To: design team
Subject: kick-off, pneumatic sprue gripper with its own stroke

Moulding shops need an air-driven gripper on the robot arm that takes the sprue out of the open mould and drops it over the granulator. We sell through dealers, who stock one version, so it must suit many presses and be repairable with hand tools.

**Work**
- Axial stroke 30 mm, at up to 500 mm/s.
- Pulls a sticking sprue with 200 N; carries 0.5 kg of sprue and runner.
- At least 150 N at each jaw tip, on sprues 4 to 12 mm thick.
- Jaws reach at least 28 mm ahead of the body and close within 0.5 mm of the tool's centre line.
- Must release warm, sticky plastic every time.

**Fit**
- Round 20 mm h9 shank for the usual tooling clamp, at least 80 mm long.
- Retracted, no more than 240 mm from the shank to the jaw tips. Cross-section within 75 x 75 mm, air fittings not counted.
- Mass up to 1.6 kg. The robot accelerates it at up to 3 g in any direction.

**Supply**
- Filtered air at 6 bar from the robot's two 5/2 valves, through 6 mm tube and G1/8 fittings.
- No electrical parts as sold. A customer must be able to add position sensing without drilling.

**Surroundings and duty**
- Inside the machine's guards, up to 60 °C.
- About 1.5 million cycles a year, with one year between overhauls.

**Business**
- 600 a year. Factory cost no more than 350 euros.

Processes and suppliers are open. Please bring a layout with the alternatives you rejected, and a verdict on each line above.

# The design

**What the brief comes down to**

Three loads size the tool: the 200 N pull along its axis, the grip at the tips, and 3 g sideways with 0.5 kg at the tips. At 600 a year and 350 euros, I buy what is sold in quantity and mill the rest from bar and plate. Casting tools would have to be paid off over few pieces, and the fitted faces would still need milling.

**1. Two bought cylinders, back to back**

With two 5/2 valves, stroke and grip can each have a double-acting cylinder. A 32 mm bore at 6 bar pushes 0.6 x π x 32²/4 = 483 N and, less its 16 mm rod, pulls 362 N. That covers the 200 N pull.

These compact cylinders are 45 mm square. Side by side they take 90 mm, against 75 allowed. In line they are 63 and 33 mm long, and the tips end 216 mm from the shank.

**2. The stroke barrel travels, its rod stays**

A fixed barrel would keep two hoses still, but its rod would need an extra plate to carry the grip cylinder. I tie the rod to the base plate instead. Four M5 x 100 screws then pass through both barrels into the head and make one stiff slide. The price is that all four hoses follow the 30 mm stroke.

**3. A ball guide steers, the rod only drives**

A round rod lets the head turn. Two guide rods in 15 mm ball bushes would take 45 + 30 = 75 mm before any housing. One size 9 miniature rail behind the cylinders keeps the depth at 67 mm.

At 3 g the sprue gives 14.7 N at 131 mm from the middle of the carriages, or 1.9 N m; the slide adds about 0.9. With two carriages 32 mm apart, the front one sees about 110 N, direct load included, against a static rating of about 2.5 kN. Sideways, 3 g rolls each with about 0.7 N m, against about 11. Both carriages stay fully on the 100 mm rail at either end of the stroke.

The rod must not fight the rail. Its shoulder screw has a 10 mm shoulder in an 11.5 mm hole, so it floats 0.75 mm each way, and 0.2 mm along its axis.

**4. A stiff corner behind the slide**

The guide plate stands on the base plate. Extended and at 3 g, the corner sees about 7 N m. The plate alone has a foot of 7 mm. Two gussets widen it to 22 mm, and two dowels set the plate's place. Tipping about the back edge, 16.5 mm behind the gussets' two foot screws, puts 7000 / (2 x 16.5) = about 210 N on each; even a class 50 stainless M4 yields only at 1.8 kN.

**5. One cam for both jaws**

A spring return would have to tear the teeth out of warm plastic. A slotted cam is driven both ways: its middle wedge spreads the jaws' tails to close the tips, and its hooks draw them in with 362 N to open. One cam also makes both jaws meet at the centre. Links would do this too, with more pins to wear.

- **Slant.** The jaws swing 11° until the tips meet. At 26° this takes 9.0 of the cylinder's 10 mm. At 20° it would take 11.9.
- **Force.** Each roller is pushed sideways with 241 / tan 26° = 495 N, 22 mm behind the pivot. At the tip, 40 mm ahead, that gives about 270 N before friction.
- **Side load.** If one jaw stalls, 483 / tan 26° = 990 N pushes the cam sideways. On the rod it would act 44 mm from the middle of a bush under 6 mm long. Two acetal shoes in tracks in the cheeks take it instead, at a mean of about 5 MPa.
- **Heat.** Each shoe has 0.2 mm of play. At 60 °C the acetal has grown about 0.07 mm more than its track.

**6. Jaws for tapered sprues**

The tips stand 15 mm apart when open, and the fingers reach 32 mm beyond the head. The faces lean 6.5°, which makes them parallel on a 6 mm sprue. The cost is that a 12 mm sprue can enter only about 13 mm.

The teeth slant 45°. The same jaw serves both sides, so the two sets cross, and one part number covers both. Jaws and cam are hardened, chromed 42CrMo4 for wear; even if one jaw takes the whole push, the finger's root bends with only about 130 MPa, against a yield of at least 650. The pivots run in PTFE-lined bushes at about 20 MPa, or 40 in that case.

**7. A shank that can be replaced**

The shank is its own piece: 20 mm across, 100 mm long, bored out. A 14 mm square in the flange takes torque, and the shoulder round it takes bending. An M8 screw at 20 N m clamps with about 12 kN, and the joint opens at about 45 N m. The load at 3 g is about 8.

**Air and sensing**

Four G1/8 ports lie in one row. From the base they retract, extend, close and open. The stroke cylinder has a magnet and switch grooves. The grip cylinder has no magnet, but the cam's steel lobes stick out of the head, and with the slide retracted they stand beside the guide plate's upper M5 holes, ready for a bracket.

**Making**

- Milled and anodised 6061-T6: flange, base plate, guide plate, gussets, carrier, cheeks. The shank is turned first.
- Milled, hardened, bores ground, chromed: jaws and cam.
- Turned: rollers (100Cr6, hardened and ground), clevis (C45), spacer (stainless 303).
- Milled acetal: guide shoes.
- Bought: cylinders, ball guide, bushes, dowels, screws.

**Assembly**

1. Screw the clevis to the grip rod. Pin the cam into it and press on the shoes.
2. Fit rollers and bushes to the jaws.
3. Stack jaws, spacer and front cheek on the rear cheek's pivots.
4. Grease the cam. Hold the jaws open and slide the head over it; the slots' straight mouths let the rollers in.
5. Add the stroke cylinder and the four long screws. Tighten them once the carrier lies on the barrels.
6. Fit carriages and carrier, then guide plate with gussets, then base plate and rod screw.
7. Screw shank and flange together, then to the base plate. Screws without spring washers get medium threadlocker.

For new jaws, shank, base plate and stroke cylinder come off and the head lifts off the cam. Rollers and slots are greased through the head's open sides.

**Check against the brief**

- Stroke 30 mm: met.
- 500 mm/s: to be tested. About 1.5 kg stops with 0.19 J on the cylinder's bumpers.
- 200 N pull: met by the cylinder, 362 N. The teeth's hold is to be tested: the pull itself tries to open the jaws and costs up to 35 N of grip, so with friction in the drive the teeth must hold 200 / (2 x 160) = 0.63 of the grip force.
- 0.5 kg at 3 g: met by the frame and guide as worked above; the hold on the sprue is to be tested.
- 150 N at the tips: met at rest. With friction of 0.15 on the roller pins and a tenth lost in the cylinder, 0.9 x 241 / tan 31.4° x 22/40 = about 195 N. The pull can leave 160, too close on assumed friction: to be measured, with needle rollers if it falls short.
- Sprues 4 to 12 mm: met for the opening, with the short entry at 12. There the faces still splay 4 to 6.5° each and push the sprue outward, so the hold must be tested at 12 too.
- Reach 28 mm: met, 32 open and 30 shut.
- Centring 0.5 mm: to be tested. Shoes and pivots give about 0.3; the guide adds to it.
- Release: to be tested; opening is powered.
- Shank: met, 20 mm h9, 100 long. One version suits every press whose robot has the usual clamp and two 5/2 valves.
- 240 mm and 75 x 75 mm: met, 216 and 57 x 67.
- 1.6 kg: met as drawn, estimated at 1.4; check valve and fittings must stay within the other 0.2.
- Air supply, no electrical parts: met.
- Sensing without drilling: met, but the jaws can be sensed only with the slide retracted.
- 60 °C: met for the shoes' clearance; the whole tool is to be tested.
- One year between overhauls: to be tested. The jaw mechanism is open to dust.
- Hand tools: met. Jaws supplied with roller and bushes fitted go in after undoing 14 screws. Other pressed-in parts would need a press, so I also sell the cam with clevis, pins and shoes fitted, and the rear cheek and guide plate with their pins, which makes these spares dearer. Every pressed joint outside the bought cylinders then lies inside one of these four sets, and the sets themselves are only screwed in or stacked.
- 350 euros: not costed; quotes, check valve included, are needed before release. Bought cylinders, milled plate and one jaw for both sides serve it.

Trade-offs I accept: the M4 screws at the frame's corner sit only 3 to 3.5 mm from an edge, and the screw heads at the gussets overhang the sides by up to 1 mm. Still open is whether the 1 mm of wall beside the gussets' threads stands tightening; if not, they must be thicker.

One need is missed, and I don't accept it: the jaws lose their grip if the air fails, and the sprue can fall or be flung. Before the gripper is sold, its close port must get a pilot-operated check valve to keep the air in the grip cylinder; it adds to the cost, and needs a hand release because the jaws then stay shut with the supply off. Still to be worked out are a valve that finds room there, as the ports on either side are only 15 mm away, its pilot line from the open port's supply, and the release. The model doesn't yet have this valve or its hand release.

design.py (build123d, millimetres) builds the pieces and their assembly, and ends with product, the parts list, where each made piece names the folder of its shop programs. Its other words: bodies: what moves as one, the first standing still; joins: how the copies of a body hold; joints: a tree, each at 0 in the pose drawn; stops: copies that meet at the end of a range; loops: pins that close a linkage; order: each copy with the way it comes from, and how far; show: about six seconds of the product at work; stands: false if it is held, hung or bolted down; mounted: what a wall, door or bench holds; along: threaded on before the wire is fixed; part_of: the larger machine; yearly: how many are made in a year; spec: the ratings, loads, sizes and flows of such a product; drives: what moves each axis; tools: tool points with their payload. Part 1 of 2:

FILE: design.py
"""Pneumatic sprue gripper with a 30 mm axial stroke."""
from math import acos, asin, atan2, cos, degrees, hypot, pi, radians, sin, tan

from build123d import *


# Threads and fasteners
PITCH = {3: 0.5, 4: 0.7, 5: 0.8, 8: 1.25}
TAP_DRILL = {3: 2.5, 4: 3.3, 5: 4.2, 8: 6.8}
CLEARANCE = {3: 3.4, 4: 4.5, 5: 5.5, 8: 9}
COUNTERBORE = {3: (6.5, 3), 4: (8, 4.2)}  # diameter, depth
CAP_HEAD = {3: (5.5, 2.5), 4: (7, 3), 5: (8.5, 4)}  # ISO 4762: diameter, key
COUNTERSUNK_HEAD = {4: (8, 0.3, 2.5), 8: (17.92, 0, 5)}  # DIN 7991 M4, ISO 10642 M8: diameter, rim, key
COUNTERSINK = {size: d + 2 * rim for size, (d, rim, _) in COUNTERSUNK_HEAD.items()}
WASHER_D, WASHER_BORE, WASHER_T = 7.7, 5.1, 1.3  # GB/T 93 spring washer M5
CAP_SCREWS = {"Stack screw": (5, 100), "Flange screw": (5, 16), "Carrier screw": (5, 16), "Nose screw": (4, 35),
              "Foot screw": (4, 14), "Carriage screw": (3, 5)}  # thread, length
COUNTERSUNK_SCREWS = {"Gusset screw": (4, 14), "Rail screw": (4, 12)}  # thread, length
SHANK_SCREW_L = 20
SHOULDER_D, SHOULDER_L, ROD_SCREW_L, ROD_SCREW_HEAD, ROD_SCREW_SLOT = 10, 3, 11, (16, 3.8), (2, 1.9)  # DIN 923 M8
LEAD_IN, EDGE_CHAMFER = 0.3, 0.4
RUN_OUT = 2  # pitches drilled past a blind thread
PRESS = 0.02  # a dowel's hole is reamed so much under
SLIP = 0.03  # or so much over
RUNNING = 0.05
FREE = 0.2  # between milled faces that must not bind
REAM_STOCK, REAM_SHORT = 0.2, 0.5  # the drill under a reamer is so much smaller, and goes so much deeper

# Compact cylinders, from the closed end
BARREL_W, BOLT_PITCH, BORE_D, ROD_D = 45, 34, 32, 16
GRIP_L, GRIP_STROKE = 33, 10
STROKE_L, STROKE = 63, 30
FLAT_AT, LAND_END, LOBE_START = 21.2, 13.2, 15
RIB_AT, RIB_W, RIB_FOOT_W = 27, 14, 16
GROOVE_AT, GROOVE_OFF, GROOVE_D, GROOVE_MOUTH = 19, 10.1, 4.2, 3
BOLT_BORE_D, BOLT_BORE_DEPTH = 9, 7
PORT_D, PORT_MOUTH_D, PORT_DEPTH, PORT_REAR, PORT_FRONT, PORT_PITCH = 9.73, 11, 8, 7.5, 10.5, 0.907  # G1/8
ROD_OUT, ROD_FLATS, ROD_FLAT_L = 7, 14, 5
ROD_THREAD, ROD_THREAD_L = 8, 13
END_WALL, AIRWAY_D = 3, 1.6
MOUTH_D, MOUTH_L, COLLAR_AT, COLLAR_L, COLLAR_NECK_D, COLLAR_BOSS_D = 32.6, 5.3, 3.3, 8.2, 29, 24
RING_D, RING_BORE, RING_T, RING_GAP, RING_LUG_D, RING_EYE_D = 34.2, 28.4, 1.2, 22, 4.4, 2
GLAND_D, ROD_SEAL_AT, ROD_SEAL_L = 21, 1.3, 4.5
GASKET_AT, GASKET_CORD, GASKET_SEAT_D = 7.1, 1.5, 29.6
BUMPER_D, BUMPER_BORE, BUMPER_T, BUMPER_PROUD, BUMPER_STRETCH = 27, 23, 2.5, 1, 1.03
PISTON_D, SPIGOT_D, SWAGE_D, SEAL_CORD, SEAL_SEAT_D = 31.8, 11, 14, 2.5, 27.7
GRIP_SEAL_AT, STROKE_SEAL_AT = 3.6, 7.4
WEAR_AT, WEAR_L, WEAR_BORE, MAGNET_AT, MAGNET_L, MAGNET_BORE = 2, 2.8, 30, 10.5, 4, 24
PISTON_AT = END_WALL + BUMPER_PROUD
COLLAR_END = COLLAR_AT + COLLAR_L

# Shank, flange and base plate
SHANK_D, SHANK_L, SHANK_CHAMFER, TOMMY_D = 20, 100, 0.8, 6.5  # h9, for a 20 mm tooling clamp
SHANK_BORE, SHANK_BORE_L, SHANK_THREAD, SHANK_THREAD_L = 12, 72, 8, 16
SQUARE_W, SQUARE_R, SQUARE_L, SOCKET_DEPTH = 14, 2.5, 3, 3.3  # the square takes the torque, the shoulder round it the bending
FRAME_W, FRAME_R, FLANGE_T, BASE_T = 44, 5, 6, 10
PILOT_D, PILOT_H, PILOT_DEPTH = 22, 2.5, 3
ROD_FLOAT = 0.75  # the stroke rod floats so far each way on its shoulder screw, and only the ball guide steers the slide
ANCHOR_HOLE_D, ANCHOR_BORE_D, ANCHOR_SEAT = SHOULDER_D + 2 * ROD_FLOAT, 18, BASE_T - SHOULDER_L + FREE

# Guide plate, gussets and ball guide
GUIDE_L, GUIDE_T, GUIDE_R = 146, 7, 8
ACCESSORY_SPAN, ACCESSORY_PITCH, ACCESSORY_AT = 32, 34, 87
FOOT_SCREW_SPAN, FOOT_THREAD_L, DOWEL_SPAN, DOWEL_D, DOWEL_L = 14, 10, 30, 3, 10
DOWEL_SLOT_L, DOWEL_SLOT_DEPTH = 4, 5.5  # the second dowel only sets the angle
GUSSET_T, GUSSET_H, GUSSET_FOOT, GUSSET_TOP, GUSSET_TOE = 6, 30, 15, 9, 4
GUSSET_BACK_SCREW, GUSSET_FOOT_SCREW = 26.5, 9.5
RAIL_W, RAIL_H, RAIL_L, RAIL_AT, RAIL_PITCH, RAIL_SUNK = 9, 6.5, 100, 82, 20, 0.5  # size 9 miniature rail
BLOCK_W, BLOCK_L, BLOCK_H, BLOCK_LIFT, BLOCK_HOLES, BLOCK_THREAD_L = 20, 28.9, 10, 2, (15, 10), 3  # screws go in 2.5, a nut's height
RACE_D, RACE_AT, END_CAP_L, END_CAP_STEP = 1.6, 4.5, 5, 0.3
BLOCK_AT = (-50, -18)  # from the cheeks' foot
BLOCK_SUNK, BLOCK_SEAT_END, BLOCK_SEAT_R = 0.5, 3, 6  # a groove in the carrier lines the carriages up

# Head and carrier, from the cheeks' foot
HEAD_L, HEAD_R, CHEEK_T, CHEEK_EDGE_R = 65, 9, 13, 3
PIVOT_X, PIVOT_AT, PIVOT_D = 14, 57, 6
PIVOT_L, PIVOT_END_PLAY = 32, 0.5
PIVOT_PIN_D = PIVOT_D - 0.01  # g6, so that it turns in the pressed bushes
BUSH_D, BUSH_L, BUSH_FLANGE_D, BUSH_FLANGE_T = 8, 4, 12, 1  # ISO 3547 flanged bush, for an H7 seat
BUSH_PRESS = 0.04  # it is sold so much over its seat, and its bore closes by as much
THRUST_D, THRUST_SUNK = 13, 0.5  # where its flange runs on the cheek
TRACK_W, TRACK_L, TRACK_R, TRACK_DEPTH, TRACK_LEAD = 21, 51, 6, 5, 1  # for the cam's shoes
SPACER_D, SPACER_BORE, SPACER_SUNK = 7, 4.2, 1.5
STACK_THREAD_L = 11
CARRIER_T, TAIL_W, TAIL_L, TAIL_R, WINDOW_D = 6, 34, 61, 2.5, 22
CARRIER_SCREWS, CARRIER_SCREWS_AT = (32, 33), 33.5
CARRIER_DOWEL_OUT, CARRIER_DOWEL_DEPTH = 3, 3.5
WINDOW_AT = 46
SLOT_W = BARREL_W - 2 * CHEEK_T

# Jaw, from its pivot, as it stands open: X toward the tip, Y away from the teeth
JAW_W, JAW_L, TAIL_ARM, HUB_R = 17.7, 40, 22, 6
TIP_INSET, TIP_T, TIP_R, FACE_L, FACE_LEAN = 6.5, 5, 2.5, 34, 6.5
FLOOR_INSET, CHANNEL_W, CHANNEL_FROM, FORK_W = 2.5, 14.7, 6, 10
FORK_END, FORK_R, FORK_LEAD = 6, 3.5, 0.5
TOOTH_PITCH, TOOTH_DEPTH, TOOTH_COUNT = 2, 0.6, 28  # vee grooves of 90 degrees, slanted 45
ROLLER_D, ROLLER_L, PIN_D, PIN_L = 8, 9.6, 5, 16
GREASE_GROOVE_D, GREASE_GROOVE_L = 5.7, 2

# Cam and clevis, from the end of the grip rod
CAM_T, CAM_H, LOBE_X, LOBE_R, CAM_SLANT = 9, 31, 15.4, 13, 26
CAM_SLOT_W, CAM_SLOT_RUN, NOTCH_W, NOTCH_R, CAM_CORNER_R = ROLLER_D + FREE, 11, 20, 3.5, 0.5
CAM_MOUTH_W, HOOK_R = ROLLER_D + 2 * RUNNING, 1.5  # the open jaws' rollers pass straight in
CAM_PIN_L, CAM_PIN_SPAN = 28, 14  # the shoes lie flush in the cheeks, clear of the jaws' tails
SHOE_EDGE = 2 * PIN_D  # from a pressed pin's centre to the acetal's edge, at least
SHOE_W, SHOE_L, SHOE_T, SHOE_R, SHOE_PRESS = TRACK_W - FREE, CAM_PIN_SPAN + 2 * SHOE_EDGE, 4.5, 5, 0.03  # with room for the acetal to grow when warm
EYE_D, EYE_DROP = 5.8, 0.25  # the clevis pushes with its floor, pulls with its eyes, and lets the cam follow its tracks
CLEVIS_H, CLEVIS_FLOOR, CLEVIS_PIN_AT, STEM_L, STEM_CHAMFER, STEM_NECK_D, STEM_NECK_L = 14, 3, 9, 11, 1, 6.2, 2.5

# Places in the product
BASE_Z = SHANK_L + FLANGE_T
GUIDE_Z = BASE_Z + BASE_T
STACK_Z = GUIDE_Z + ROD_OUT
SEAM_Z = STACK_Z + STROKE_L
HEAD_Z = SEAM_Z + GRIP_L
CAM_Z = HEAD_Z + ROD_OUT
PIVOT_Z = HEAD_Z + PIVOT_AT
CARRIER_Y = BARREL_W / 2 + CARRIER_T
RAIL_Y = CARRIER_Y - BLOCK_SUNK + BLOCK_H
GUIDE_Y = RAIL_Y - RAIL_SUNK
BACK_Y = GUIDE_Y + GUIDE_T
GUSSET_X = (FRAME_W - GUSSET_T) / 2


def pair(span, y=0):
    return [(-span / 2, y), (span / 2, y)]


def grid(span_x, span_y, y=0):
    return pair(span_x, y - span_y / 2) + pair(span_x, y + span_y / 2)


def polar(centre, radius, angle):
    return (centre[0] + radius * cos(radians(angle)), centre[1] + radius * sin(radians(angle)))


def touch_angle(point, centre, radius, side):
    """Where on a circle the tangent from a point touches it."""
    dx, dy = point[0] - centre[0], point[1] - centre[1]
    return degrees(atan2(dy, dx) + side * acos(radius / hypot(dx, dy)))


def turned(point, angle):
    return polar((0, 0), hypot(*point), degrees(atan2(point[1], point[0])) + angle)


# Hole patterns
BOLTS = grid(BOLT_PITCH, BOLT_PITCH)
FOOT_SCREWS = pair(FOOT_SCREW_SPAN, GUIDE_Y + GUIDE_T / 2)
GUSSET_FOOT_SCREWS = pair(2 * GUSSET_X, GUIDE_Y - GUSSET_FOOT_SCREW)
DOWELS = pair(DOWEL_SPAN, GUIDE_Y + GUIDE_T / 2)
GUSSET_BACK_SCREWS = pair(2 * GUSSET_X, GUSSET_BACK_SCREW)
RAIL_HOLES = [(0, k * RAIL_PITCH) for k in range(-2, 3)]
RAIL_SCREWS = [(x, RAIL_AT + y) for x, y in (RAIL_HOLES[0], RAIL_HOLES[-1])]
ACCESSORY_HOLES = [p for row in (-1, 0, 1) for p in pair(ACCESSORY_SPAN, ACCESSORY_AT + row * ACCESSORY_PITCH)]
CARRIER_HOLES = grid(*CARRIER_SCREWS, CARRIER_SCREWS_AT)
CARRIER_DOWELS = pair(CARRIER_SCREWS[0], CARRIER_SCREWS_AT)
BLOCK_SCREWS = [p for at in BLOCK_AT for p in grid(*BLOCK_HOLES, at)]
PIVOTS = pair(2 * PIVOT_X, PIVOT_AT)
PIVOT_DEPTH = (PIVOT_L - SLOT_W) / 2
SHOE_AT, GUIDE_PIN_AT = CLEVIS_PIN_AT + CAM_PIN_SPAN / 2, CLEVIS_PIN_AT + CAM_PIN_SPAN
CAM_PINS = [(0, CLEVIS_PIN_AT), (0, GUIDE_PIN_AT)]

# Jaw and cam geometry
JAW_TAIL, JAW_TIP, JAW_TIP_BACK = (-TAIL_ARM, 0), (JAW_L, -TIP_INSET), (JAW_L, TIP_T - TIP_INSET)
JAW_HEEL = polar(JAW_TIP, -FACE_L, FACE_LEAN)
TOOTH_FIRST = polar(JAW_TIP, JAW_W / 2 - (TOOTH_COUNT - 1) * TOOTH_PITCH, FACE_LEAN)
FORK_MOUTH = -TAIL_ARM - HUB_R + FORK_LEAD
RAMP_END = CHANNEL_FROM + (CHANNEL_W - FORK_W) / 2
JAW_SWING = degrees(asin(PIVOT_X / hypot(*JAW_TIP)) - atan2(TIP_INSET, JAW_L))  # until the tips meet
ROLLER_Z = PIVOT_Z - TAIL_ARM
GRIP_TRAVEL = TAIL_ARM * (sin(radians(JAW_SWING)) / tan(radians(CAM_SLANT)) + 1 - cos(radians(JAW_SWING)))  # the stroke's last 1 mm takes up play and wear
LOBE = (LOBE_X, LOBE_R)
CAM_MOUTH_AT = ROLLER_Z - CAM_Z
CAM_SLOT_END = polar((PIVOT_X, CAM_MOUTH_AT), CAM_SLOT_RUN, CAM_SLANT - 90)

FROM_FOOT = (Align.CENTER, Align.CENTER, Align.MIN)
FROM_TOP = (Align.CENTER, Align.CENTER, Align.MAX)
FROM_EDGE = (Align.CENTER, Align.MIN)


def up_slant(point, height=CAM_H):
    """Where a line through a point, along the cam's slant, reaches a height."""
    return (point[0] - (height - point[1]) * tan(radians(CAM_SLANT)), height)


def top(z):
    return Plane.XY.offset(z)


def underside(z=0):
    """A face that looks down."""
    return Plane((0, 0, z), x_dir=(-1, 0, 0), z_dir=(0, 0, -1))


def foot(z):
    """The edge y = 0 of a plate, at a height in its thickness."""
    return Plane.XZ.shift_origin((0, 0, z))


def chamfered_hole(d, depth=None):
    Hole(d / 2, depth)
    Cone(d / 2, d / 2 + LEAD_IN, LEAD_IN, align=FROM_TOP, mode=Mode.SUBTRACT)


def tapped_hole(size, depth=None):
    chamfered_hole(size, depth)
    if depth:
        Hole(TAP_DRILL[size] / 2, depth + RUN_OUT * PITCH[size])


def reamed_hole(d, depth):
    chamfered_hole(d, depth)
    Hole(round(d - REAM_STOCK, 1) / 2, depth + REAM_SHORT)


def screw_seat(size):
    CounterBoreHole(CLEARANCE[size] / 2, COUNTERBORE[size][0] / 2, COUNTERBORE[size][1])


def countersunk_seat(size):
    CounterSinkHole(CLEARANCE[size] / 2, COUNTERSINK[size] / 2, None, 90)


def dowel_slot(at, z):
    with BuildSketch(top(z)) as slot, Locations(at):
        SlotOverall(DOWEL_SLOT_L, DOWEL_D + RUNNING)
    return slot.sketch


def half_section(*points):
    """A closed outline of (radius, z), to be revolved about Z."""
    with BuildSketch(Plane.XZ) as section:
        Polygon(*points, align=None)
    return section.sketch


# ---------------------------------------------------------------- frame
def shank_square(play=0, z=0):
    with BuildSketch(top(z)) as square:
        RectangleRounded(SQUARE_W - play, SQUARE_W - play, SQUARE_R)
    return square.sketch


def make_shank():
    r = (SHANK_D - RUNNING) / 2
    with BuildPart() as shank:
        revolve(half_section((0, 0), (r - SHANK_CHAMFER, 0), (r, SHANK_CHAMFER), (r, SHANK_L), (0, SHANK_L)), Axis.Z)
        extrude(shank_square(RUNNING, SHANK_L), amount=SQUARE_L)
        chamfer(shank.edges().group_by(Axis.Z)[-1], LEAD_IN)
        with Locations(top(SHANK_L + SQUARE_L)):
            tapped_hole(SHANK_THREAD, SHANK_THREAD_L)
        with Locations(underside()):
            chamfered_hole(SHANK_BORE, SHANK_BORE_L)
        with Locations(Plane.XZ.shift_origin((0, 0, SHANK_L / 2))):
            Hole(TOMMY_D / 2)
    return shank.part


def make_flange():
    with BuildPart() as flange:
        with BuildSketch():
            RectangleRounded(FRAME_W, FRAME_W, FRAME_R)
        extrude(amount=FLANGE_T)
        with BuildSketch(top(FLANGE_T)):
            Circle((PILOT_D - RUNNING) / 2)
        extrude(amount=PILOT_H)
        chamfer(flange.edges().group_by(Axis.Z)[-1], LEAD_IN)
        extrude(shank_square(), amount=SOCKET_DEPTH, mode=Mode.SUBTRACT)
        chamfer(flange.faces().sort_by(Axis.Z)[0].inner_wires()[0].edges(), LEAD_IN)
        with Locations(top(FLANGE_T + PILOT_H)):
            countersunk_seat(SHANK_THREAD)
        with Locations(BOLTS):
            Hole(CLEARANCE[5] / 2)
    return flange.part


def make_base_plate():
    with BuildPart() as base:
        with BuildSketch() as outline:
            with Locations((0, -FRAME_W / 2)):
                Rectangle(FRAME_W, FRAME_W / 2 + BACK_Y, align=FROM_EDGE)
            fillet(outline.vertices().group_by(Axis.Y)[0], FRAME_R)
        extrude(amount=BASE_T)
        with Locations(underside()):
            chamfered_hole(PILOT_D, PILOT_DEPTH)
            CounterBoreHole(ANCHOR_HOLE_D / 2, ANCHOR_BORE_D / 2, ANCHOR_SEAT)
            with Locations(BOLTS):
                tapped_hole(5)
            with Locations(FOOT_SCREWS + GUSSET_FOOT_SCREWS):
                screw_seat(4)
        with BuildSketch(), Locations(FOOT_SCREWS):  # the two rear seats open to the back
            Rectangle(COUNTERBORE[4][0], GUIDE_T, align=FROM_EDGE)
        extrude(amount=COUNTERBORE[4][1], mode=Mode.SUBTRACT)
        with Locations(top(BASE_T)), Locations(DOWELS[0]):
            chamfered_hole(DOWEL_D + SLIP)
        extrude(dowel_slot(DOWELS[1], BASE_T), amount=-DOWEL_SLOT_DEPTH, mode=Mode.SUBTRACT)
    return base.part


def rail_groove():
    with BuildSketch(top(GUIDE_T)) as groove:
        with Locations((0, RAIL_AT)):
            SlotCenterToCenter(RAIL_L + RAIL_W, RAIL_W + 2 * RUNNING, rotation=90)
    return groove.sketch


def make_guide_plate():
    """Z = 0 is its back, Y = 0 stands on the base plate."""
    with BuildPart() as guide:
        with BuildSketch() as outline:
            Rectangle(FRAME_W, GUIDE_L, align=FROM_EDGE)
            fillet(outline.vertices().group_by(Axis.Y)[-1], GUIDE_R)
        extrude(amount=GUIDE_T)
        chamfer(guide.edges().group_by(Axis.Z)[0], EDGE_CHAMFER)
        extrude(rail_groove(), amount=-RAIL_SUNK, mode=Mode.SUBTRACT)
        with Locations(top(GUIDE_T)), Locations(ACCESSORY_HOLES):
            tapped_hole(5)
        with Locations(underside()), Locations(RAIL_SCREWS + GUSSET_BACK_SCREWS):  # the gusset screws' seats run out at the sides
            countersunk_seat(4)
        with Locations(foot(GUIDE_T / 2)):
            with Locations(pair(FOOT_SCREW_SPAN)):
                tapped_hole(4, FOOT_THREAD_L)
            with Locations(pair(DOWEL_SPAN)):
                reamed_hole(DOWEL_D - PRESS, DOWEL_L / 2)
    return guide.part


def make_gusset():
    """X = 0 lies on the guide plate, Y = 0 on the base plate."""
    with BuildPart() as gusset:
        with BuildSketch():
            Polygon((0, 0), (0, GUSSET_H), (-GUSSET_TOP, GUSSET_H), (-GUSSET_FOOT, GUSSET_TOE), (-GUSSET_FOOT, 0), align=None)
        extrude(amount=GUSSET_T / 2, both=True)
        with Locations(Plane.YZ), Locations((GUSSET_BACK_SCREW, 0)):
            tapped_hole(4)
        with Locations(foot(0)), Locations((-GUSSET_FOOT_SCREW, 0)):
            tapped_hole(4, FOOT_THREAD_L)
    return gusset.part


# ---------------------------------------------------------------- slide and head
def carriage_seat():
    with BuildSketch() as seat:
        with Locations((0, BLOCK_SEAT_END)):
            RectangleRounded(BLOCK_W + RUNNING, TAIL_L + 2 * BLOCK_SEAT_R, BLOCK_SEAT_R, align=(Align.CENTER, Align.MAX))
    return seat.sketch


def make_carrier():
    """Z = 0 faces the guide plate, Y = 0 is level with the cheeks' foot."""
    with BuildPart() as carrier:
        with BuildSketch() as outline:
            Rectangle(FRAME_W, HEAD_L, align=FROM_EDGE)
            Rectangle(TAIL_W, TAIL_L, align=(Align.CENTER, Align.MAX))
            fillet(outline.vertices().group_by(Axis.Y)[-1], HEAD_R)
            fillet(outline.vertices().filter_by(lambda v: abs(abs(v.X) - TAIL_W / 2) < 0.01), TAIL_R)
        extrude(amount=CARRIER_T)
        with Locations((0, WINDOW_AT)):
            Hole(WINDOW_D / 2)
        chamfer(carrier.edges().group_by(Axis.Z)[0], EDGE_CHAMFER)
        extrude(carriage_seat(), amount=BLOCK_SUNK, mode=Mode.SUBTRACT)
        with Locations(top(CARRIER_T)):
            with Locations(CARRIER_HOLES):
                Hole(CLEARANCE[5] / 2)
            with Locations(BLOCK_SCREWS):
                screw_seat(3)
            with Locations(CARRIER_DOWELS[0]):
                reamed_hole(DOWEL_D + SLIP, CARRIER_DOWEL_DEPTH)
        extrude(dowel_slot(CARRIER_DOWELS[1], CARRIER_T), amount=-CARRIER_DOWEL_DEPTH, mode=Mode.SUBTRACT)
    return carrier.part


def cheek_outline():
    with BuildSketch() as outline:
        Rectangle(FRAME_W, HEAD_L, align=FROM_EDGE)
        fillet(outline.vertices().group_by(Axis.Y)[-1], HEAD_R)
    return outline.sketch


def cheek_blank():
    """What both cheeks share. Z = 0 faces the jaws, Y = 0 stands on the grip cylinder."""
    with BuildPart() as cheek:
        extrude(cheek_outline(), amount=CHEEK_T)
        fillet(cheek.edges().group_by(Axis.Z)[-1].sort_by(Axis.Y)[1:], CHEEK_EDGE_R)
        with Locations(foot((BOLT_PITCH - SLOT_W) / 2)), Locations(pair(BOLT_PITCH)):
            tapped_hole(5, STACK_THREAD_L)
        with Locations(underside()):
            with Locations((0, PIVOT_AT)):
                chamfered_hole(SPACER_D, SPACER_SUNK)
            with Locations(PIVOTS):
                Hole(THRUST_D / 2, THRUST_SUNK)
        with BuildSketch() as track:  # the shoe's track, flared at the foot
            Rectangle(TRACK_W, TRACK_L, align=FROM_EDGE)
            fillet(track.vertices().group_by(Axis.Y)[-1], TRACK_R)
            Trapezoid(TRACK_W + 2 * TRACK_LEAD, TRACK_LEAD, 45, align=FROM_EDGE)
        extrude(amount=TRACK_DEPTH, mode=Mode.SUBTRACT)
    return cheek.part


def make_front_cheek():
    with BuildPart() as cheek:
        add(cheek_blank())
        with Locations(underside(THRUST_SUNK)), Locations(PIVOTS):
            reamed_hole(PIVOT_PIN_D + SLIP, PIVOT_DEPTH + PIVOT_END_PLAY - THRUST_SUNK)
        with Locations(top(CHEEK_T)), Locations((0, PIVOT_AT)):
            screw_seat(4)
    return cheek.part


def make_rear_cheek():
    """It holds the pivots, on which the head is stacked."""
    with BuildPart() as cheek:
        add(cheek_blank())
        with Locations(underside(THRUST_SUNK)), Locations(PIVOTS):
            reamed_hole(PIVOT_PIN_D - PRESS, PIVOT_DEPTH - THRUST_SUNK)
        with Locations(top(CHEEK_T)):
            with Locations(CARRIER_DOWELS):
                reamed_hole(DOWEL_D - PRESS, DOWEL_L - CARRIER_DOWEL_OUT)
            with Locations(CARRIER_HOLES):
                tapped_hole(5)
            with Locations((0, PIVOT_AT)):
                tapped_hole(4)
    return cheek.part


def sleeve(outer, bore, length, edge=0):
    with BuildPart() as ring:
        Cylinder(outer / 2, length, align=FROM_FOOT)
        if edge:
            chamfer(ring.edges().filter_by(GeomType.CIRCLE), edge)
            with Locations(top(length), underside()):
                chamfered_hole(bore)
        else:
            Hole(bore / 2)
    return ring.part


def make_spacer():
    return sleeve(SPACER_D - 2 * RUNNING, SPACER_BORE, SLOT_W + 2 * SPACER_SUNK, LEAD_IN)


# ---------------------------------------------------------------- jaws and their drive
def jaw_outline():
    finger = polar((0, 0), HUB_R, touch_angle(JAW_TIP_BACK, (0, 0), HUB_R, 1))
    belly = polar(JAW_TAIL, HUB_R, touch_angle(JAW_HEEL, JAW_TAIL, HUB_R, -1))
    with BuildSketch() as outline:
        with BuildLine():
            Polyline(belly, JAW_HEEL, JAW_TIP, JAW_TIP_BACK, finger)
            RadiusArc(finger, (0, HUB_R), -HUB_R)
            Line((0, HUB_R), (-TAIL_ARM, HUB_R))
            TangentArc((-TAIL_ARM, HUB_R), belly, tangent=(-1, 0))
        make_face()
        fillet(outline.vertices().group_by(Axis.X)[-1].sort_by(Axis.Y)[-1], TIP_R)
    return outline.sketch


def make_jaw():
    floor, past = Plane.XZ.offset(FLOOR_INSET), JAW_L + HUB_R
    face = Plane((*TOOTH_FIRST, 0), x_dir=(*turned((1, 0), FACE_LEAN), 0), z_dir=(0, 0, 1))
    with BuildPart() as jaw:
        extrude(jaw_outline(), amount=JAW_W / 2, both=True)
        with Locations(top(JAW_W / 2), underside(-JAW_W / 2)):
            chamfered_hole(BUSH_D)
        with Locations(top(JAW_W / 2), Location((0, 0, -JAW_W / 2), (180, 0, 0))), Locations(JAW_TAIL):
            chamfered_hole(PIN_D - PRESS)
        with BuildSketch(floor) as channel:
            Polygon((past, 0), (past, CHANNEL_W / 2), (RAMP_END, CHANNEL_W / 2), (CHANNEL_FROM, FORK_W / 2),
                    (FORK_MOUTH, FORK_W / 2), (FORK_MOUTH - 1, FORK_W / 2 + 1), (FORK_MOUTH - 1, 0), align=None)
            fillet(channel.vertices().filter_by_position(Axis.X, RAMP_END, RAMP_END), FORK_R)
            mirror(about=Plane.XZ)
        extrude(amount=-2 * HUB_R, mode=Mode.SUBTRACT)
        with BuildSketch(floor):  # fork for the cam
            with Locations((FORK_END, 0)):
                RectangleRounded(past, FORK_W, FORK_R, align=(Align.MAX, Align.CENTER))
        extrude(amount=2 * HUB_R, mode=Mode.SUBTRACT)
        with BuildSketch(Plane((0, 0, 0), x_dir=(0, 1, 0), z_dir=(1, 0, -1)), mode=Mode.PRIVATE) as vee:
            Polygon((TOOTH_DEPTH, 0), (-TOOTH_DEPTH, 2 * TOOTH_DEPTH), (-TOOTH_DEPTH, -2 * TOOTH_DEPTH), align=None)
        groove = extrude(vee.sketch, amount=JAW_W, both=True, mode=Mode.PRIVATE)
        for first in (0, 1):  # neighbouring grooves overlap above the face
            with Locations(face), Locations([(k * TOOTH_PITCH, 0) for k in range(first, TOOTH_COUNT, 2)]):
                add(groove, mode=Mode.SUBTRACT)
    return jaw.part


def make_roller():
    with BuildPart() as roller:
        add(sleeve(ROLLER_D, PIN_D + RUNNING, ROLLER_L, LEAD_IN))
        with Locations((0, 0, ROLLER_L / 2)):
            Cylinder(GREASE_GROOVE_D / 2, GREASE_GROOVE_L, mode=Mode.SUBTRACT)
    return roller.part


def cam_blank():
    shoulder, notch_foot = polar(LOBE, LOBE_R, CAM_SLANT), (NOTCH_W / 2 + CLEVIS_FLOOR, 0)
    with BuildSketch() as blank:
        with BuildLine():
            FilletPolyline((0, CLEVIS_FLOOR), (NOTCH_W / 2, CLEVIS_FLOOR), notch_foot, radius=NOTCH_R)
            Line(notch_foot, (LOBE_X, 0))
            RadiusArc((LOBE_X, 0), shoulder, -LOBE_R)
            Polyline(shoulder, up_slant(shoulder), (0, CAM_H))
            mirror(about=Plane.YZ)
        make_face()
    return blank.sketch


def cam_outline():
    """The wedge in the middle spreads the jaws' tails, the hooks draw them in."""
    with BuildSketch() as outline:
        add(cam_blank())
        for side in (-1, 1):
            mouth, end = ((side * x, y) for x, y in (up_slant(CAM_SLOT_END), CAM_SLOT_END))
            SlotCenterPoint(mouth, end, CAM_SLOT_W, mode=Mode.SUBTRACT)
        with Locations(pair(2 * PIVOT_X, CAM_MOUTH_AT)):
            Rectangle(CAM_MOUTH_W, CAM_H, align=FROM_EDGE, mode=Mode.SUBTRACT)
        fillet(outline.vertices().group_by(Axis.Y)[-2], HOOK_R)
        fillet(outline.vertices().group_by(Axis.Y)[-1].filter_by(lambda v: abs(v.X) > 1), CAM_CORNER_R)
    return outline.sketch


def make_cam():
    with BuildPart() as cam:
        extrude(cam_outline(), amount=CAM_T / 2, both=True)
        chamfer(cam.edges().group_by(Axis.Z)[0] + cam.edges().group_by(Axis.Z)[-1], EDGE_CHAMFER)
        with Locations(top(CAM_T / 2), underside(-CAM_T / 2)), Locations(CAM_PINS):
            chamfered_hole(PIN_D - PRESS)
    return cam.part


def make_shoe():
    """It passes the cam's side load to a cheek. Z = 0 faces the cam, X runs along the track"""
    with BuildPart() as shoe:
        with BuildSketch():
            RectangleRounded(SHOE_L, SHOE_W, SHOE_R)
        extrude(amount=SHOE_T)
        with Locations(top(SHOE_T), underside()), Locations(pair(CAM_PIN_SPAN)):
            chamfered_hole(PIN_D - SHOE_PRESS)
    return shoe.part


def make_clevis():
    r, stem_r, neck_r = ROD_D / 2, ROD_THREAD / 2, STEM_NECK_D / 2
    with BuildPart() as clevis:
        revolve(half_section(
            (0, -STEM_L), (stem_r - STEM_CHAMFER, -STEM_L), (stem_r, STEM_CHAMFER - STEM_L), (stem_r, -STEM_NECK_L), (neck_r, -STEM_NECK_L),
            (neck_r, 0), (r, 0), (r, CLEVIS_H), (0, CLEVIS_H)), Axis.Z)
        with Locations((0, 0, CLEVIS_FLOOR)):
            Box(2 * ROD_D, CAM_T + FREE, CLEVIS_H, align=FROM_FOOT, mode=Mode.SUBTRACT)
        chamfer(clevis.edges().group_by(Axis.Z)[-1].filter_by(GeomType.LINE), LEAD_IN)
        with Locations(Plane.XZ.offset(r)), Locations((0, CLEVIS_PIN_AT - EYE_DROP)):
            chamfered_hole(EYE_D)
    return clevis.part


# ---------------------------------------------------------------- bought: the cylinders, Z from the closed end toward the rod
def make_barrel(length):
    with BuildPart() as barrel:
        with BuildSketch():
            RectangleRounded(BARREL_W, BARREL_W, (BARREL_W - BOLT_PITCH) / 2)
            with PolarLocations(0, 4):
                Polygon((FLAT_AT, LAND_END), (FLAT_AT, -LAND_END), (BARREL_W / 2, -LOBE_START), (BARREL_W / 2, LOBE_START), align=None, mode=Mode.SUBTRACT)
            Polygon((FLAT_AT, RIB_FOOT_W / 2), (FLAT_AT, -RIB_FOOT_W / 2), (RIB_AT, -RIB_W / 2), (RIB_AT, RIB_W / 2), align=None)
            with PolarLocations(GROOVE_AT, 4), Locations((0, -GROOVE_OFF), (0, GROOVE_OFF)):  # for 4 mm switches
                Circle(GROOVE_D / 2, mode=Mode.SUBTRACT)
                Rectangle(GROOVE_D, GROOVE_MOUTH, align=(Align.MIN, Align.CENTER), mode=Mode.SUBTRACT)
        extrude(amount=length)
        with Locations(top(length)):
            CounterBoreHole(BORE_D / 2, MOUTH_D / 2, MOUTH_L, length - END_WALL)
        with Locations((0, 0, length - COLLAR_AT)):
            Cylinder(RING_D / 2, RING_T + 2 * RUNNING, align=FROM_FOOT, mode=Mode.SUBTRACT)
        with Locations(top(length), underside()), Locations(BOLTS):
            CounterBoreHole(CLEARANCE[5] / 2, BOLT_BORE_D / 2, BOLT_BORE_DEPTH)
        with Locations(Plane.YZ.offset(RIB_AT)):
            with Locations((0, PORT_REAR), (0, length - PORT_FRONT)):
                CounterSinkHole(PORT_D / 2, PORT_MOUTH_D / 2, PORT_DEPTH, 90)
            with Locations((0, PISTON_AT), (0, length - PORT_FRONT)):
                with Locations((0, 0, -PORT_DEPTH)):
                    Cylinder(AIRWAY_D / 2, PORT_DEPTH, align=FROM_TOP, mode=Mode.SUBTRACT)
    return barrel.part


def cut_groove(bore, outer, at, length):
    with Locations((0, 0, at)):
        add(sleeve(outer, bore, length), mode=Mode.SUBTRACT)


def piston_length(length, stroke):
    return length - COLLAR_END - BUMPER_PROUD - stroke - PISTON_AT


def make_piston(length, seal_at, magnet):
    with BuildPart() as piston:
        Cylinder(PISTON_D / 2, length, align=FROM_FOOT)
        chamfer(piston.edges().filter_by(GeomType.CIRCLE), 2 * LEAD_IN)
        with Locations(underside()):
            CounterSinkHole(SPIGOT_D / 2, SWAGE_D / 2, None, 90)
        cut_groove(BUMPER_BORE, BUMPER_D, 0, BUMPER_T - BUMPER_PROUD)
        cut_groove(SEAL_SEAT_D, BORE_D, seal_at - 0.6 * SEAL_CORD, 1.2 * SEAL_CORD)
        if magnet:
            cut_groove(WEAR_BORE, BORE_D, WEAR_AT, WEAR_L)
            cut_groove(MAGNET_BORE, BORE_D, MAGNET_AT, MAGNET_L)
    return piston.part


def make_rod(length, stroke):
    """Z = 0 is its swaged end, flush with the back of the piston."""
    shoulder, end, r = piston_length(length, stroke), length + ROD_OUT - PISTON_AT, ROD_D / 2
    with BuildPart() as rod:
        revolve(half_section(
            (0, 0), (SWAGE_D / 2, 0), (SPIGOT_D / 2, (SWAGE_D - SPIGOT_D) / 2), (SPIGOT_D / 2, shoulder), (r, shoulder),
            (r, end - LEAD_IN), (r - LEAD_IN, end), (0, end)), Axis.Z)
        with BuildSketch(top(end)):
            Circle(ROD_D)
            Rectangle(ROD_D, ROD_FLATS, mode=Mode.SUBTRACT)
        extrude(amount=-ROD_FLAT_L, mode=Mode.SUBTRACT)
        with Locations(top(end)):
            tapped_hole(ROD_THREAD, ROD_THREAD_L)
    return rod.part


def make_collar():
    """Z = 0 is the barrel's open end."""
    neck = GASKET_AT + GASKET_CORD + LEAD_IN
    with BuildPart() as collar:
        revolve(half_section(
            (ROD_D / 2 + 1, -LEAD_IN), (COLLAR_BOSS_D / 2, -LEAD_IN), (COLLAR_BOSS_D / 2, -COLLAR_AT), (MOUTH_D / 2 - RUNNING, -COLLAR_AT),
            (MOUTH_D / 2 - RUNNING, -MOUTH_L), (BORE_D / 2 - RUNNING, -MOUTH_L), (BORE_D / 2 - RUNNING, -neck), (COLLAR_NECK_D / 2, -neck),
            (COLLAR_NECK_D / 2, -COLLAR_END), (GLAND_D / 2, -COLLAR_END), (GLAND_D / 2, -ROD_SEAL_AT), (ROD_D / 2 + 1, -ROD_SEAL_AT)), Axis.Z)
        cut_groove(GASKET_SEAT_D, BORE_D, -GASKET_AT - 0.7 * GASKET_CORD, 1.4 * GASKET_CORD)
        cut_groove(BUMPER_BORE, BUMPER_D, -COLLAR_END, BUMPER_T - BUMPER_PROUD)
    return collar.part


def make_rod_seal():
    """A U-cup, its lips toward the pressure and pressed a little into rod and collar."""
    inner, outer, lip = ROD_D / 2, GLAND_D / 2, 0.15
    with BuildPart() as seal:
        revolve(half_section(
            (inner + lip, 0), (outer, 0), (outer, -ROD_SEAL_L / 2), (outer + lip, -ROD_SEAL_L), (outer - 0.6, -ROD_SEAL_L),
            ((inner + outer) / 2, -ROD_SEAL_L / 2), (inner + 0.6, -ROD_SEAL_L), (inner - lip, -ROD_SEAL_L), (inner + lip, -ROD_SEAL_L / 2)), Axis.Z)
    return seal.part


def make_o_ring(seat_d, cord):
    with BuildPart() as ring:
        Torus((seat_d + BORE_D) / 4, cord / 2)
    return ring.part


def make_retaining_ring():
    with BuildPart() as ring:
        with BuildSketch():
            Circle(RING_D / 2)
            Circle(RING_BORE / 2, mode=Mode.SUBTRACT)
            Polygon((0, 0), polar((0, 0), RING_D, -RING_GAP / 2), polar((0, 0), RING_D, RING_GAP / 2), align=None, mode=Mode.SUBTRACT)
            with Locations([polar((0, 0), RING_BORE / 2 + LEAD_IN, side * RING_GAP) for side in (-1, 1)]):
                Circle(RING_LUG_D / 2)
                Circle(RING_EYE_D / 2, mode=Mode.SUBTRACT)
        extrude(amount=RING_T)
    return ring.part


# ---------------------------------------------------------------- bought: ball guide, bushes and fasteners
def make_rail():
    """Z = 0 is its seat, Y runs along it."""
    with BuildPart() as rail:
        with BuildSketch(Plane.XZ):
            Rectangle(RAIL_W, RAIL_H, align=FROM_EDGE)
            with Locations(pair(RAIL_W + LEAD_IN, RACE_AT)):
                Circle(RACE_D / 2, mode=Mode.SUBTRACT)
        extrude(amount=RAIL_L / 2, both=True)
        with Locations(underside()), Locations(RAIL_HOLES):
            tapped_hole(4)
    return rail.part


def make_carriage():
    with BuildPart() as block:
        with BuildSketch(Plane.XZ):
            with Locations((0, BLOCK_LIFT)):
                Rectangle(BLOCK_W, BLOCK_H - BLOCK_LIFT, align=FROM_EDGE)
            Rectangle(RAIL_W + LEAD_IN, RAIL_H + LEAD_IN, align=FROM_EDGE, mode=Mode.SUBTRACT)
            with Locations(pair(RAIL_W + LEAD_IN, RACE_AT)):
                Circle((RACE_D - RUNNING) / 2)
        extrude(amount=BLOCK_L / 2, both=True)
        with BuildSketch(Plane.XZ.offset(BLOCK_L / 2), Plane.XZ.offset(END_CAP_L - BLOCK_L / 2)):  # the end caps that turn the balls
            Rectangle(2 * BLOCK_W, 2 * BLOCK_H, align=FROM_EDGE)
            Rectangle(BLOCK_W - 2 * END_CAP_STEP, BLOCK_H - END_CAP_STEP, align=FROM_EDGE, mode=Mode.SUBTRACT)
        extrude(amount=-END_CAP_L, mode=Mode.SUBTRACT)
        with Locations(top(BLOCK_H)), Locations(grid(*BLOCK_HOLES)):
            tapped_hole(3, BLOCK_THREAD_L)
    return block.part


def make_pivot_bush():
    """Z = 0 is the face of its flange that lies on the jaw."""
    bore, r, end = (PIVOT_D + RUNNING) / 2, (BUSH_D + BUSH_PRESS) / 2, BUSH_FLANGE_T - BUSH_L
    with BuildPart() as bush:
        revolve(half_section(
            (bore, end), (r - LEAD_IN, end), (r, end + LEAD_IN), (r, 0), (BUSH_FLANGE_D / 2, 0), (BUSH_FLANGE_D / 2, BUSH_FLANGE_T),
            (bore + 2 * LEAD_IN, BUSH_FLANGE_T), (bore, BUSH_FLANGE_T - 2 * LEAD_IN)), Axis.Z)
    return bush.part


def make_cap_screw(size, length):
    head_d, key = CAP_HEAD[size]
    with BuildPart() as screw:
        revolve(half_section(
            (0, -length), (0.38 * size, -length), (size / 2, 0.12 * size - length), (size / 2, 0), (head_d / 2, 0),
            (head_d / 2, 0.9 * size), (0.45 * head_d, size), (0, size)), Axis.Z)
        with BuildSketch(top(size)):
            RegularPolygon(key / 2, 6, major_radius=False)
        extrude(amount=-0.55 * size, mode=Mode.SUBTRACT)
    return screw.part


def make_countersunk_screw(size, length):
    head_d, rim, key = COUNTERSUNK_HEAD[size]
    with BuildPart() as screw:
        revolve(half_section(
            (0, -length), (0.38 * size, -length), (size / 2, 0.12 * size - length), (size / 2, (size - COUNTERSINK[size]) / 2),
            (COUNTERSINK[size] / 2, 0), (0, 0)), Axis.Z)
        if rim:
            Cylinder(head_d / 2, length, align=FROM_TOP, mode=Mode.INTERSECT)
        with BuildSketch():
            RegularPolygon(key / 2, 6, major_radius=False)
        extrude(amount=-0.45 * size, mode=Mode.SUBTRACT)
    return screw.part


def make_shoulder_screw():
    """Z = 0 is its shoulder, which seats on the rod."""
    (head_d, head_h), r = ROD_SCREW_HEAD, ROD_THREAD / 2
    crown = SHOULDER_L + head_h
    with BuildPart() as screw:
        revolve(half_section(
            (0, -ROD_SCREW_L), (r - STEM_CHAMFER, -ROD_SCREW_L), (r, STEM_CHAMFER - ROD_SCREW_L), (r, 0), (SHOULDER_D / 2, 0), (SHOULDER_D / 2, SHOULDER_L),
            (head_d / 2, SHOULDER_L), (head_d / 2, crown - 2 * LEAD_IN), (head_d / 2 - 2 * LEAD_IN, crown), (0, crown)), Axis.Z)
        with Locations(top(crown)):
            Box(2 * head_d, *ROD_SCREW_SLOT, align=FROM_TOP, mode=Mode.SUBTRACT)
    return screw.part


def make_dowel(d, length):
    with BuildPart() as dowel:
        Cylinder(d / 2, length, align=FROM_FOOT)
        chamfer(dowel.edges().filter_by(GeomType.CIRCLE), d / 10)
    return dowel.part


def make_spring_washer():
    with BuildPart() as washer:
        add(sleeve(WASHER_D, WASHER_BORE, WASHER_T))
        Box(WASHER_D, LEAD_IN, 3 * WASHER_T, align=(Align.MIN, Align.CENTER, Align.CENTER), mode=Mode.SUBTRACT)
    return washer.part


def facing_front(x, y, z):
    return Location((x, y, z), (90, 0, 0))


def facing_back(x, y, z):
    return Location(Plane((x, y, z), x_dir=(-1, 0, 0), z_dir=(0, 1, 0)))


def facing_down(x, y, z):
    return Location((x, y, z), (180, 0, 0))

GRIP_AT, STROKE_AT = Location((0, 0, SEAM_Z)), facing_down(0, 0, SEAM_Z)
RIGHT_JAW = Location(Plane((PIVOT_X, 0, PIVOT_Z), x_dir=(0, 0, 1), z_dir=(0, 1, 0)))
JAWS = [RIGHT_JAW, Rot(0, 0, 180) * RIGHT_JAW]

if __name__ == "__main__":
    grip_piston_l, stroke_piston_l = piston_length(GRIP_L, GRIP_STROKE), piston_length(STROKE_L, STROKE)
    collar, rod_seal, retaining_ring = make_collar(), make_rod_seal(), make_retaining_ring()
    gasket, piston_seal = make_o_ring(GASKET_SEAT_D, GASKET_CORD), make_o_ring(SEAL_SEAT_D, SEAL_CORD)
    bush = sleeve(GLAND_D, ROD_D + RUNNING, COLLAR_END - ROD_SEAL_AT - ROD_SEAL_L)
    bumper = sleeve(BUMPER_D, BUMPER_BORE / BUMPER_STRETCH, BUMPER_T)
    jaw, roller, gusset, carriage, washer = make_jaw(), make_roller(), make_gusset(), make_carriage(), make_spring_washer()
    pivot, pin, dowel = make_dowel(PIVOT_PIN_D, PIVOT_L), make_dowel(PIN_D, PIN_L), make_dowel(DOWEL_D, DOWEL_L)
    pivot_bush, shoe, cam_pin = make_pivot_bush(), make_shoe(), make_dowel(PIN_D, CAM_PIN_L)
    screw = {name: make_cap_screw(*size) for name, size in CAP_SCREWS.items()}
    screw |= {name: make_countersunk_screw(*size) for name, size in COUNTERSUNK_SCREWS.items()}
    m4_seat, bolt_seat = COUNTERBORE[4][1], STACK_Z + BOLT_BORE_DEPTH

    assembly = Compound(children=[
        Location((0, 0, 0)) * make_shank(),  # Shank-1
        Location((0, 0, SHANK_L)) * make_flange(),  # Flange-1
        Location((0, 0, BASE_Z + PILOT_H)) * make_countersunk_screw(SHANK_THREAD, SHANK_SCREW_L),  # Shank screw-1
        Location((0, 0, BASE_Z)) * make_base_plate(),  # Base plate-1
        facing_front(0, BACK_Y, GUIDE_Z) * make_guide_plate(),  # Guide plate-1
        *[Location(Plane.YZ.offset(x)) * Pos(GUIDE_Y, GUIDE_Z) * gusset for x in (-GUSSET_X, GUSSET_X)],  # Gusset
        *[Location((x, y, GUIDE_Z - DOWEL_L / 2)) * dowel for x, y in DOWELS],  # Frame dowel
        *[facing_down(x, y, BASE_Z + m4_seat) * screw["Foot screw"] for x, y in FOOT_SCREWS + GUSSET_FOOT_SCREWS],  # Foot screw
        *[facing_back(x, BACK_Y, GUIDE_Z + z) * screw["Gusset screw"] for x, z in GUSSET_BACK_SCREWS],  # Gusset screw
        facing_down(0, 0, GUIDE_Z) * make_shoulder_screw(),  # Rod screw-1
        *[facing_down(x, y, SHANK_L - WASHER_T) * screw["Flange screw"] for x, y in BOLTS],  # Flange screw
        *[facing_down(x, y, SHANK_L) * washer for x, y in BOLTS],  # Spring washer
        facing_front(0, RAIL_Y, GUIDE_Z + RAIL_AT) * make_rail(),  # Rail-1
        *[facing_back(x, BACK_Y, GUIDE_Z + z) * screw["Rail screw"] for x, z in RAIL_SCREWS],  # Rail screw
        *[facing_front(0, RAIL_Y, HEAD_Z + z) * carriage for z in BLOCK_AT],  # Carriage
        facing_front(0, CARRIER_Y, HEAD_Z) * make_carrier(),  # Carrier-1
        *[facing_front(x, BARREL_W / 2 + CARRIER_DOWEL_OUT, HEAD_Z + z) * dowel for x, z in CARRIER_DOWELS],  # Carrier dowel
        *[facing_front(x, BARREL_W / 2 + COUNTERBORE[3][1], HEAD_Z + z) * screw["Carriage screw"] for x, z in BLOCK_SCREWS],  # Carriage screw
        *[facing_back(x, CARRIER_Y + WASHER_T, HEAD_Z + z) * screw["Carrier screw"] for x, z in CARRIER_HOLES],  # Carrier screw
        *[facing_back(x, CARRIER_Y, HEAD_Z + z) * washer for x, z in CARRIER_HOLES],  # Spring washer
        *[facing_down(x, y, bolt_seat - WASHER_T) * screw["Stack screw"] for x, y in BOLTS],  # Stack screw
        *[facing_down(x, y, bolt_seat) * washer for x, y in BOLTS],  # Spring washer

        STROKE_AT * make_barrel(STROKE_L),  # Stroke barrel-1
        STROKE_AT * Pos(Z=STROKE_L) * collar,  # Stroke collar-1
        STROKE_AT * Pos(Z=STROKE_L - COLLAR_AT) * retaining_ring,  # Stroke retaining ring-1
        STROKE_AT * Pos(Z=STROKE_L - GASKET_AT) * gasket,  # Stroke gasket-1
        STROKE_AT * Pos(Z=STROKE_L - ROD_SEAL_AT) * rod_seal,  # Stroke rod seal-1
        STROKE_AT * Pos(Z=STROKE_L - COLLAR_END) * bush,  # Stroke bush-1
        *[STROKE_AT * Pos(Z=z) * bumper for z in (END_WALL, STROKE_L - COLLAR_END - BUMPER_PROUD)],  # Stroke bumper
        STROKE_AT * Pos(Z=PISTON_AT) * make_rod(STROKE_L, STROKE),  # Stroke rod-1
        STROKE_AT * Pos(Z=PISTON_AT) * make_piston(stroke_piston_l, STROKE_SEAL_AT, True),  # Stroke piston-1
        STROKE_AT * Pos(Z=PISTON_AT + STROKE_SEAL_AT) * piston_seal,  # Stroke piston seal-1
        STROKE_AT * Pos(Z=PISTON_AT + WEAR_AT) * sleeve(BORE_D - RUNNING, WEAR_BORE, WEAR_L),  # Stroke wear ring-1
        STROKE_AT * Pos(Z=PISTON_AT + MAGNET_AT) * sleeve(PISTON_D - LEAD_IN, MAGNET_BORE, MAGNET_L),  # Stroke magnet-1

        GRIP_AT * make_barrel(GRIP_L),  # Grip barrel-1
        GRIP_AT * Pos(Z=GRIP_L) * collar,  # Grip collar-1
        GRIP_AT * Pos(Z=GRIP_L - COLLAR_AT) * retaining_ring,  # Grip retaining ring-1
        GRIP_AT * Pos(Z=GRIP_L - GASKET_AT) * gasket,  # Grip gasket-1
        GRIP_AT * Pos(Z=GRIP_L - ROD_SEAL_AT) * rod_seal,  # Grip rod seal-1
        GRIP_AT * Pos(Z=GRIP_L - COLLAR_END) * bush,  # Grip bush-1
        *[GRIP_AT * Pos(Z=z) * bumper for z in (END_WALL, GRIP_L - COLLAR_END - BUMPER_PROUD)],  # Grip bumper
        GRIP_AT * Pos(Z=PISTON_AT) * make_rod(GRIP_L, GRIP_STROKE),  # Grip rod-1
        GRIP_AT * Pos(Z=PISTON_AT) * make_piston(grip_piston_l, GRIP_SEAL_AT, False),  # Grip piston-1
        GRIP_AT * Pos(Z=PISTON_AT + GRIP_SEAL_AT) * piston_seal,  # Grip piston seal-1

        facing_front(0, -SLOT_W / 2, HEAD_Z) * make_front_cheek(),  # Front cheek-1
        facing_back(0, SLOT_W / 2, HEAD_Z) * make_rear_cheek(),  # Rear cheek-1
        facing_front(0, SLOT_W / 2 + SPACER_SUNK, PIVOT_Z) * make_spacer(),  # Spacer-1
        facing_front(0, m4_seat - BARREL_W / 2, PIVOT_Z) * screw["Nose screw"],  # Nose screw-1
        *[facing_front(x, PIVOT_L / 2, PIVOT_Z) * pivot for x in (PIVOT_X, -PIVOT_X)],  # Pivot pin
        Location((0, 0, CAM_Z)) * make_clevis(),  # Clevis-1
        facing_front(0, 0, CAM_Z) * make_cam(),  # Cam-1
        facing_front(0, CAM_PIN_L / 2, CAM_Z + CLEVIS_PIN_AT) * cam_pin,  # Clevis pin-1
        facing_front(0, CAM_PIN_L / 2, CAM_Z + GUIDE_PIN_AT) * cam_pin,  # Guide pin-1
        *[facing(0, 0, CAM_Z + SHOE_AT) * Location((0, 0, CAM_PIN_L / 2 - SHOE_T), 90) * shoe for facing in (facing_front, facing_back)],  # Guide shoe
        *[place * jaw for place in JAWS],  # Jaw
        *[place * Rot(X=turn) * Pos(Z=JAW_W / 2) * pivot_bush for place in JAWS for turn in (0, 180)],  # Pivot bush
        *[place * Pos(*JAW_TAIL, -ROLLER_L / 2) * roller for place in JAWS],  # Roller
        *[place * Pos(*JAW_TAIL, -PIN_L / 2) * pin for place in JAWS],  # Roller pin
    ])


def copies(name, first, last):
    return [f"{name}-{n}" for n in range(first, last + 1)]


def made(folder, material, finish, **more):
    return {"folder": folder, "material": material, "finish": finish, **more}


def thread(male, d, pitch, start, end):
    return {"male": male, "d": d, "pitch": pitch, "from": list(start), "to": list(end)}


def cylinder_pieces(name, unit, length, magnet):
    """The parts of one bought cylinder."""
    rod_end = length + ROD_OUT - PISTON_AT
    parts = {"barrel": ("aluminium 6063-T6", "#d2d0cd satin aluminium"), "collar": ("aluminium 6061-T6", "aluminium"),
             "retaining ring": ("spring steel", "blackened steel"), "gasket": ("rubber NBR", "black rubber"),
             "rod seal": ("rubber NBR", "black rubber"), "bush": ("sintered bronze", "bronze"), "bumper": ("TPU", "#d9a441 plastic"),
             "rod": ("steel C45", "chrome"), "piston": ("aluminium 6061-T6", "aluminium"), "piston seal": ("rubber NBR", "black rubber")}
    if magnet:
        parts |= {"wear ring": ("acetal (POM)", "white plastic"), "magnet": ("bonded ferrite", "dark grey plastic")}
    pieces = {f"{name} {part}": {"bought": unit, "material": material, "finish": finish} for part, (material, finish) in parts.items()}
    pieces[f"{name} rod"]["threads"] = [thread(False, ROD_THREAD, PITCH[ROD_THREAD], (0, 0, rod_end), (0, 0, rod_end - ROD_THREAD_L))]
    pieces[f"{name} barrel"]["threads"] = [thread(False, PORT_D, PORT_PITCH, (RIB_AT, 0, z), (RIB_AT - PORT_DEPTH, 0, z)) for z in (PORT_REAR, length - PORT_FRONT)]
    return pieces


ALUMINIUM, CLEAR, BLUE = "aluminium 6061-T6", "#cbc8c6 satin aluminium", "#0a7fc0 anodised aluminium"
BALL_GUIDE = "miniature linear ball guide size 9, rail 100 tapped M4 every 20, two carriages MGN9C"
BARREL_PARTS = ["barrel-1", "collar-1", "retaining ring-1", "gasket-1", "rod seal-1", "bush-1", "bumper-2"]
PISTON_PARTS = ["rod-1", "piston-1", "piston seal-1", "bumper-1"]
STROKE_BARREL, GRIP_BARREL = ([f"{name} {part}" for part in BARREL_PARTS] for name in ("Stroke", "Grip"))
STROKE_PISTON = [f"Stroke {part}" for part in PISTON_PARTS + ["wear ring-1", "magnet-1"]]
GRIP_PISTON = [f"Grip {part}" for part in PISTON_PARTS]
BAR = 6
PUSH, PULL = (round(BAR / 10 * pi * (BORE_D ** 2 - rod ** 2) / 4) for rod in (0, ROD_D))
SPRUE_PULL, TIP_FORCE = 200, 150
SLANT_X, SLANT_Z = sin(radians(CAM_SLANT)), cos(radians(CAM_SLANT))
UP, DOWN, FRONT, BACK = [0, 0, 1], [0, 0, -1], [0, -1, 0], [0, 1, 0]


def put(names, way, travel):
    return {"put": [names] if isinstance(names, str) else names, "from": way, "travel": travel}


def air_way(closed_end, way, length, front):
    """From a port to the room ahead of its piston, or behind it."""
    port, room = (length - PORT_FRONT, length - COLLAR_END - 2 * BUMPER_PROUD) if front else (PORT_REAR, END_WALL + BUMPER_PROUD / 2)
    return {"of": "air", "bar": BAR, "in": [RIB_AT - 2, 0, closed_end + way * port], "out": [BORE_D / 2 - 1, 0, closed_end + way * room]}


def jaw_group(n, side):
    return {"group": f"jaw {n}", "steps": [{"put": [f"Jaw-{n}"]}, put(f"Roller-{n}", DOWN, 20), put(f"Roller pin-{n}", [0, side, 0], 25),
                                           put(f"Pivot bush-{2 * n - 1}", [0, side, 0], 10), put(f"Pivot bush-{2 * n}", [0, -side, 0], 10)]}


product = {
    "name": "Pneumatic sprue gripper with 30 mm stroke",
    "yearly": 600,
    "pieces": {
        "Shank": made("shank", ALUMINIUM, CLEAR),
        "Flange": made("flange", ALUMINIUM, CLEAR),
        "Base plate": made("base_plate", ALUMINIUM, CLEAR),
        "Guide plate": made("guide_plate", ALUMINIUM, CLEAR),
        "Gusset": made("gusset", ALUMINIUM, CLEAR),
        "Carrier": made("carrier", ALUMINIUM, CLEAR),
        "Front cheek": made("front_cheek", ALUMINIUM, BLUE),
        "Rear cheek": made("rear_cheek", ALUMINIUM, BLUE),
        "Spacer": made("spacer", "stainless steel 303", "stainless steel"),
        "Jaw": made("jaw", "alloy steel 42CrMo4", "chrome"),
        "Roller": made("roller", "bearing steel 100Cr6", "steel"),
        "Cam": made("cam", "alloy steel 42CrMo4", "chrome"),
        "Guide shoe": made("guide_shoe", "acetal (POM)", "black plastic"),
        "Clevis": made("clevis", "steel C45", "blackened steel", threads=[thread(True, ROD_THREAD, PITCH[ROD_THREAD], (0, 0, -STEM_NECK_L), (0, 0, -STEM_L))]),
        **cylinder_pieces("Stroke", "compact air cylinder CDQ2B32TF-30DCZ, bore 32, stroke 30, rubber bumpers, 10 bar", STROKE_L, True),
        **cylinder_pieces("Grip", "compact air cylinder CQ2B32TF-10DCZ, bore 32, stroke 10, rubber bumpers, 10 bar", GRIP_L, False),
        "Rail": {"bought": BALL_GUIDE, "material": "hardened steel", "finish": "steel", "grams": 38,
                 "threads": [thread(False, 4, PITCH[4], (x, y, 0), (x, y, RAIL_H)) for x, y in RAIL_HOLES]},
        "Carriage": {"bought": BALL_GUIDE, "material": "hardened steel", "finish": "steel", "grams": 16,
                     "threads": [thread(False, 3, PITCH[3], (x, y, BLOCK_H), (x, y, BLOCK_H - BLOCK_THREAD_L)) for x, y in grid(*BLOCK_HOLES)]},
        **{name: {"bought": f"ISO4762 M{size}x{length}", "finish": "stainless steel"} for name, (size, length) in CAP_SCREWS.items()},
        **{name: {"bought": f"countersunk socket screw DIN 7991 M{size}x{length}", "material": "stainless steel 304", "finish": "stainless steel",
                  "threads": [thread(True, size, PITCH[size], (0, 0, (size - COUNTERSINK[size]) / 2), (0, 0, -length))]}
           for name, (size, length) in COUNTERSUNK_SCREWS.items()},
        "Shank screw": {"bought": f"ISO10642 M{SHANK_THREAD}x{SHANK_SCREW_L}", "finish": "stainless steel"},
        "Rod screw": {"bought": f"slotted shoulder screw DIN 923 M{ROD_THREAD}x{SHOULDER_L}", "material": "stainless steel 303", "finish": "stainless steel",
                      "threads": [thread(True, ROD_THREAD, PITCH[ROD_THREAD], (0, 0, 0), (0, 0, -ROD_SCREW_L))]},
        "Spring washer": {"bought": "spring lock washer GB/T 93 M5", "material": "stainless spring steel 301", "finish": "stainless steel"},
        "Pivot bush": {"bought": f"flanged plain bush ISO 3547 {PIVOT_D}x{BUSH_D}x{BUSH_L}, bronze lined with PTFE", "material": "phosphor bronze", "finish": "bronze"},
        "Pivot pin": {"bought": f"hardened and ground dowel pin {PIVOT_D}x{PIVOT_L}, tolerance g6", "material": "bearing steel 100Cr6", "finish": "steel"},
        "Roller pin": {"bought": f"hardened dowel pin ISO 8734 {PIN_D}x{PIN_L}", "material": "bearing steel 100Cr6", "finish": "steel"},
        **{name: {"bought": f"hardened dowel pin ISO 8734 {PIN_D}x{CAM_PIN_L}", "material": "bearing steel 100Cr6", "finish": "steel"} for name in ("Clevis pin", "Guide pin")},
        **{name: {"bought": f"ISO2338 {DOWEL_D}x{DOWEL_L}"} for name in ("Frame dowel", "Carrier dowel")},
    },
    "bodies": {
        "frame": ["Shank-1", "Flange-1", "Base plate-1", "Guide plate-1", "Rail-1", *STROKE_PISTON],
        "slide": [*STROKE_BARREL, *GRIP_BARREL, "Front cheek-1", "Rear cheek-1", "Spacer-1", "Nose screw-1", "Carrier-1",
                  *copies("Carriage", 1, 2), *copies("Carriage screw", 1, 8), *copies("Carrier screw", 1, 4), *copies("Stack screw", 1, 4),
                  *copies("Spring washer", 5, 12), *copies("Pivot pin", 1, 2), *copies("Carrier dowel", 1, 2)],
        "cam": [*GRIP_PISTON, "Clevis-1", "Cam-1", "Clevis pin-1", "Guide pin-1", *copies("Guide shoe", 1, 2)],
        "right jaw": ["Jaw-1", "Roller-1", "Roller pin-1", *copies("Pivot bush", 1, 2)],
        "left jaw": ["Jaw-2", "Roller-2", "Roller pin-2", *copies("Pivot bush", 3, 4)],
    },
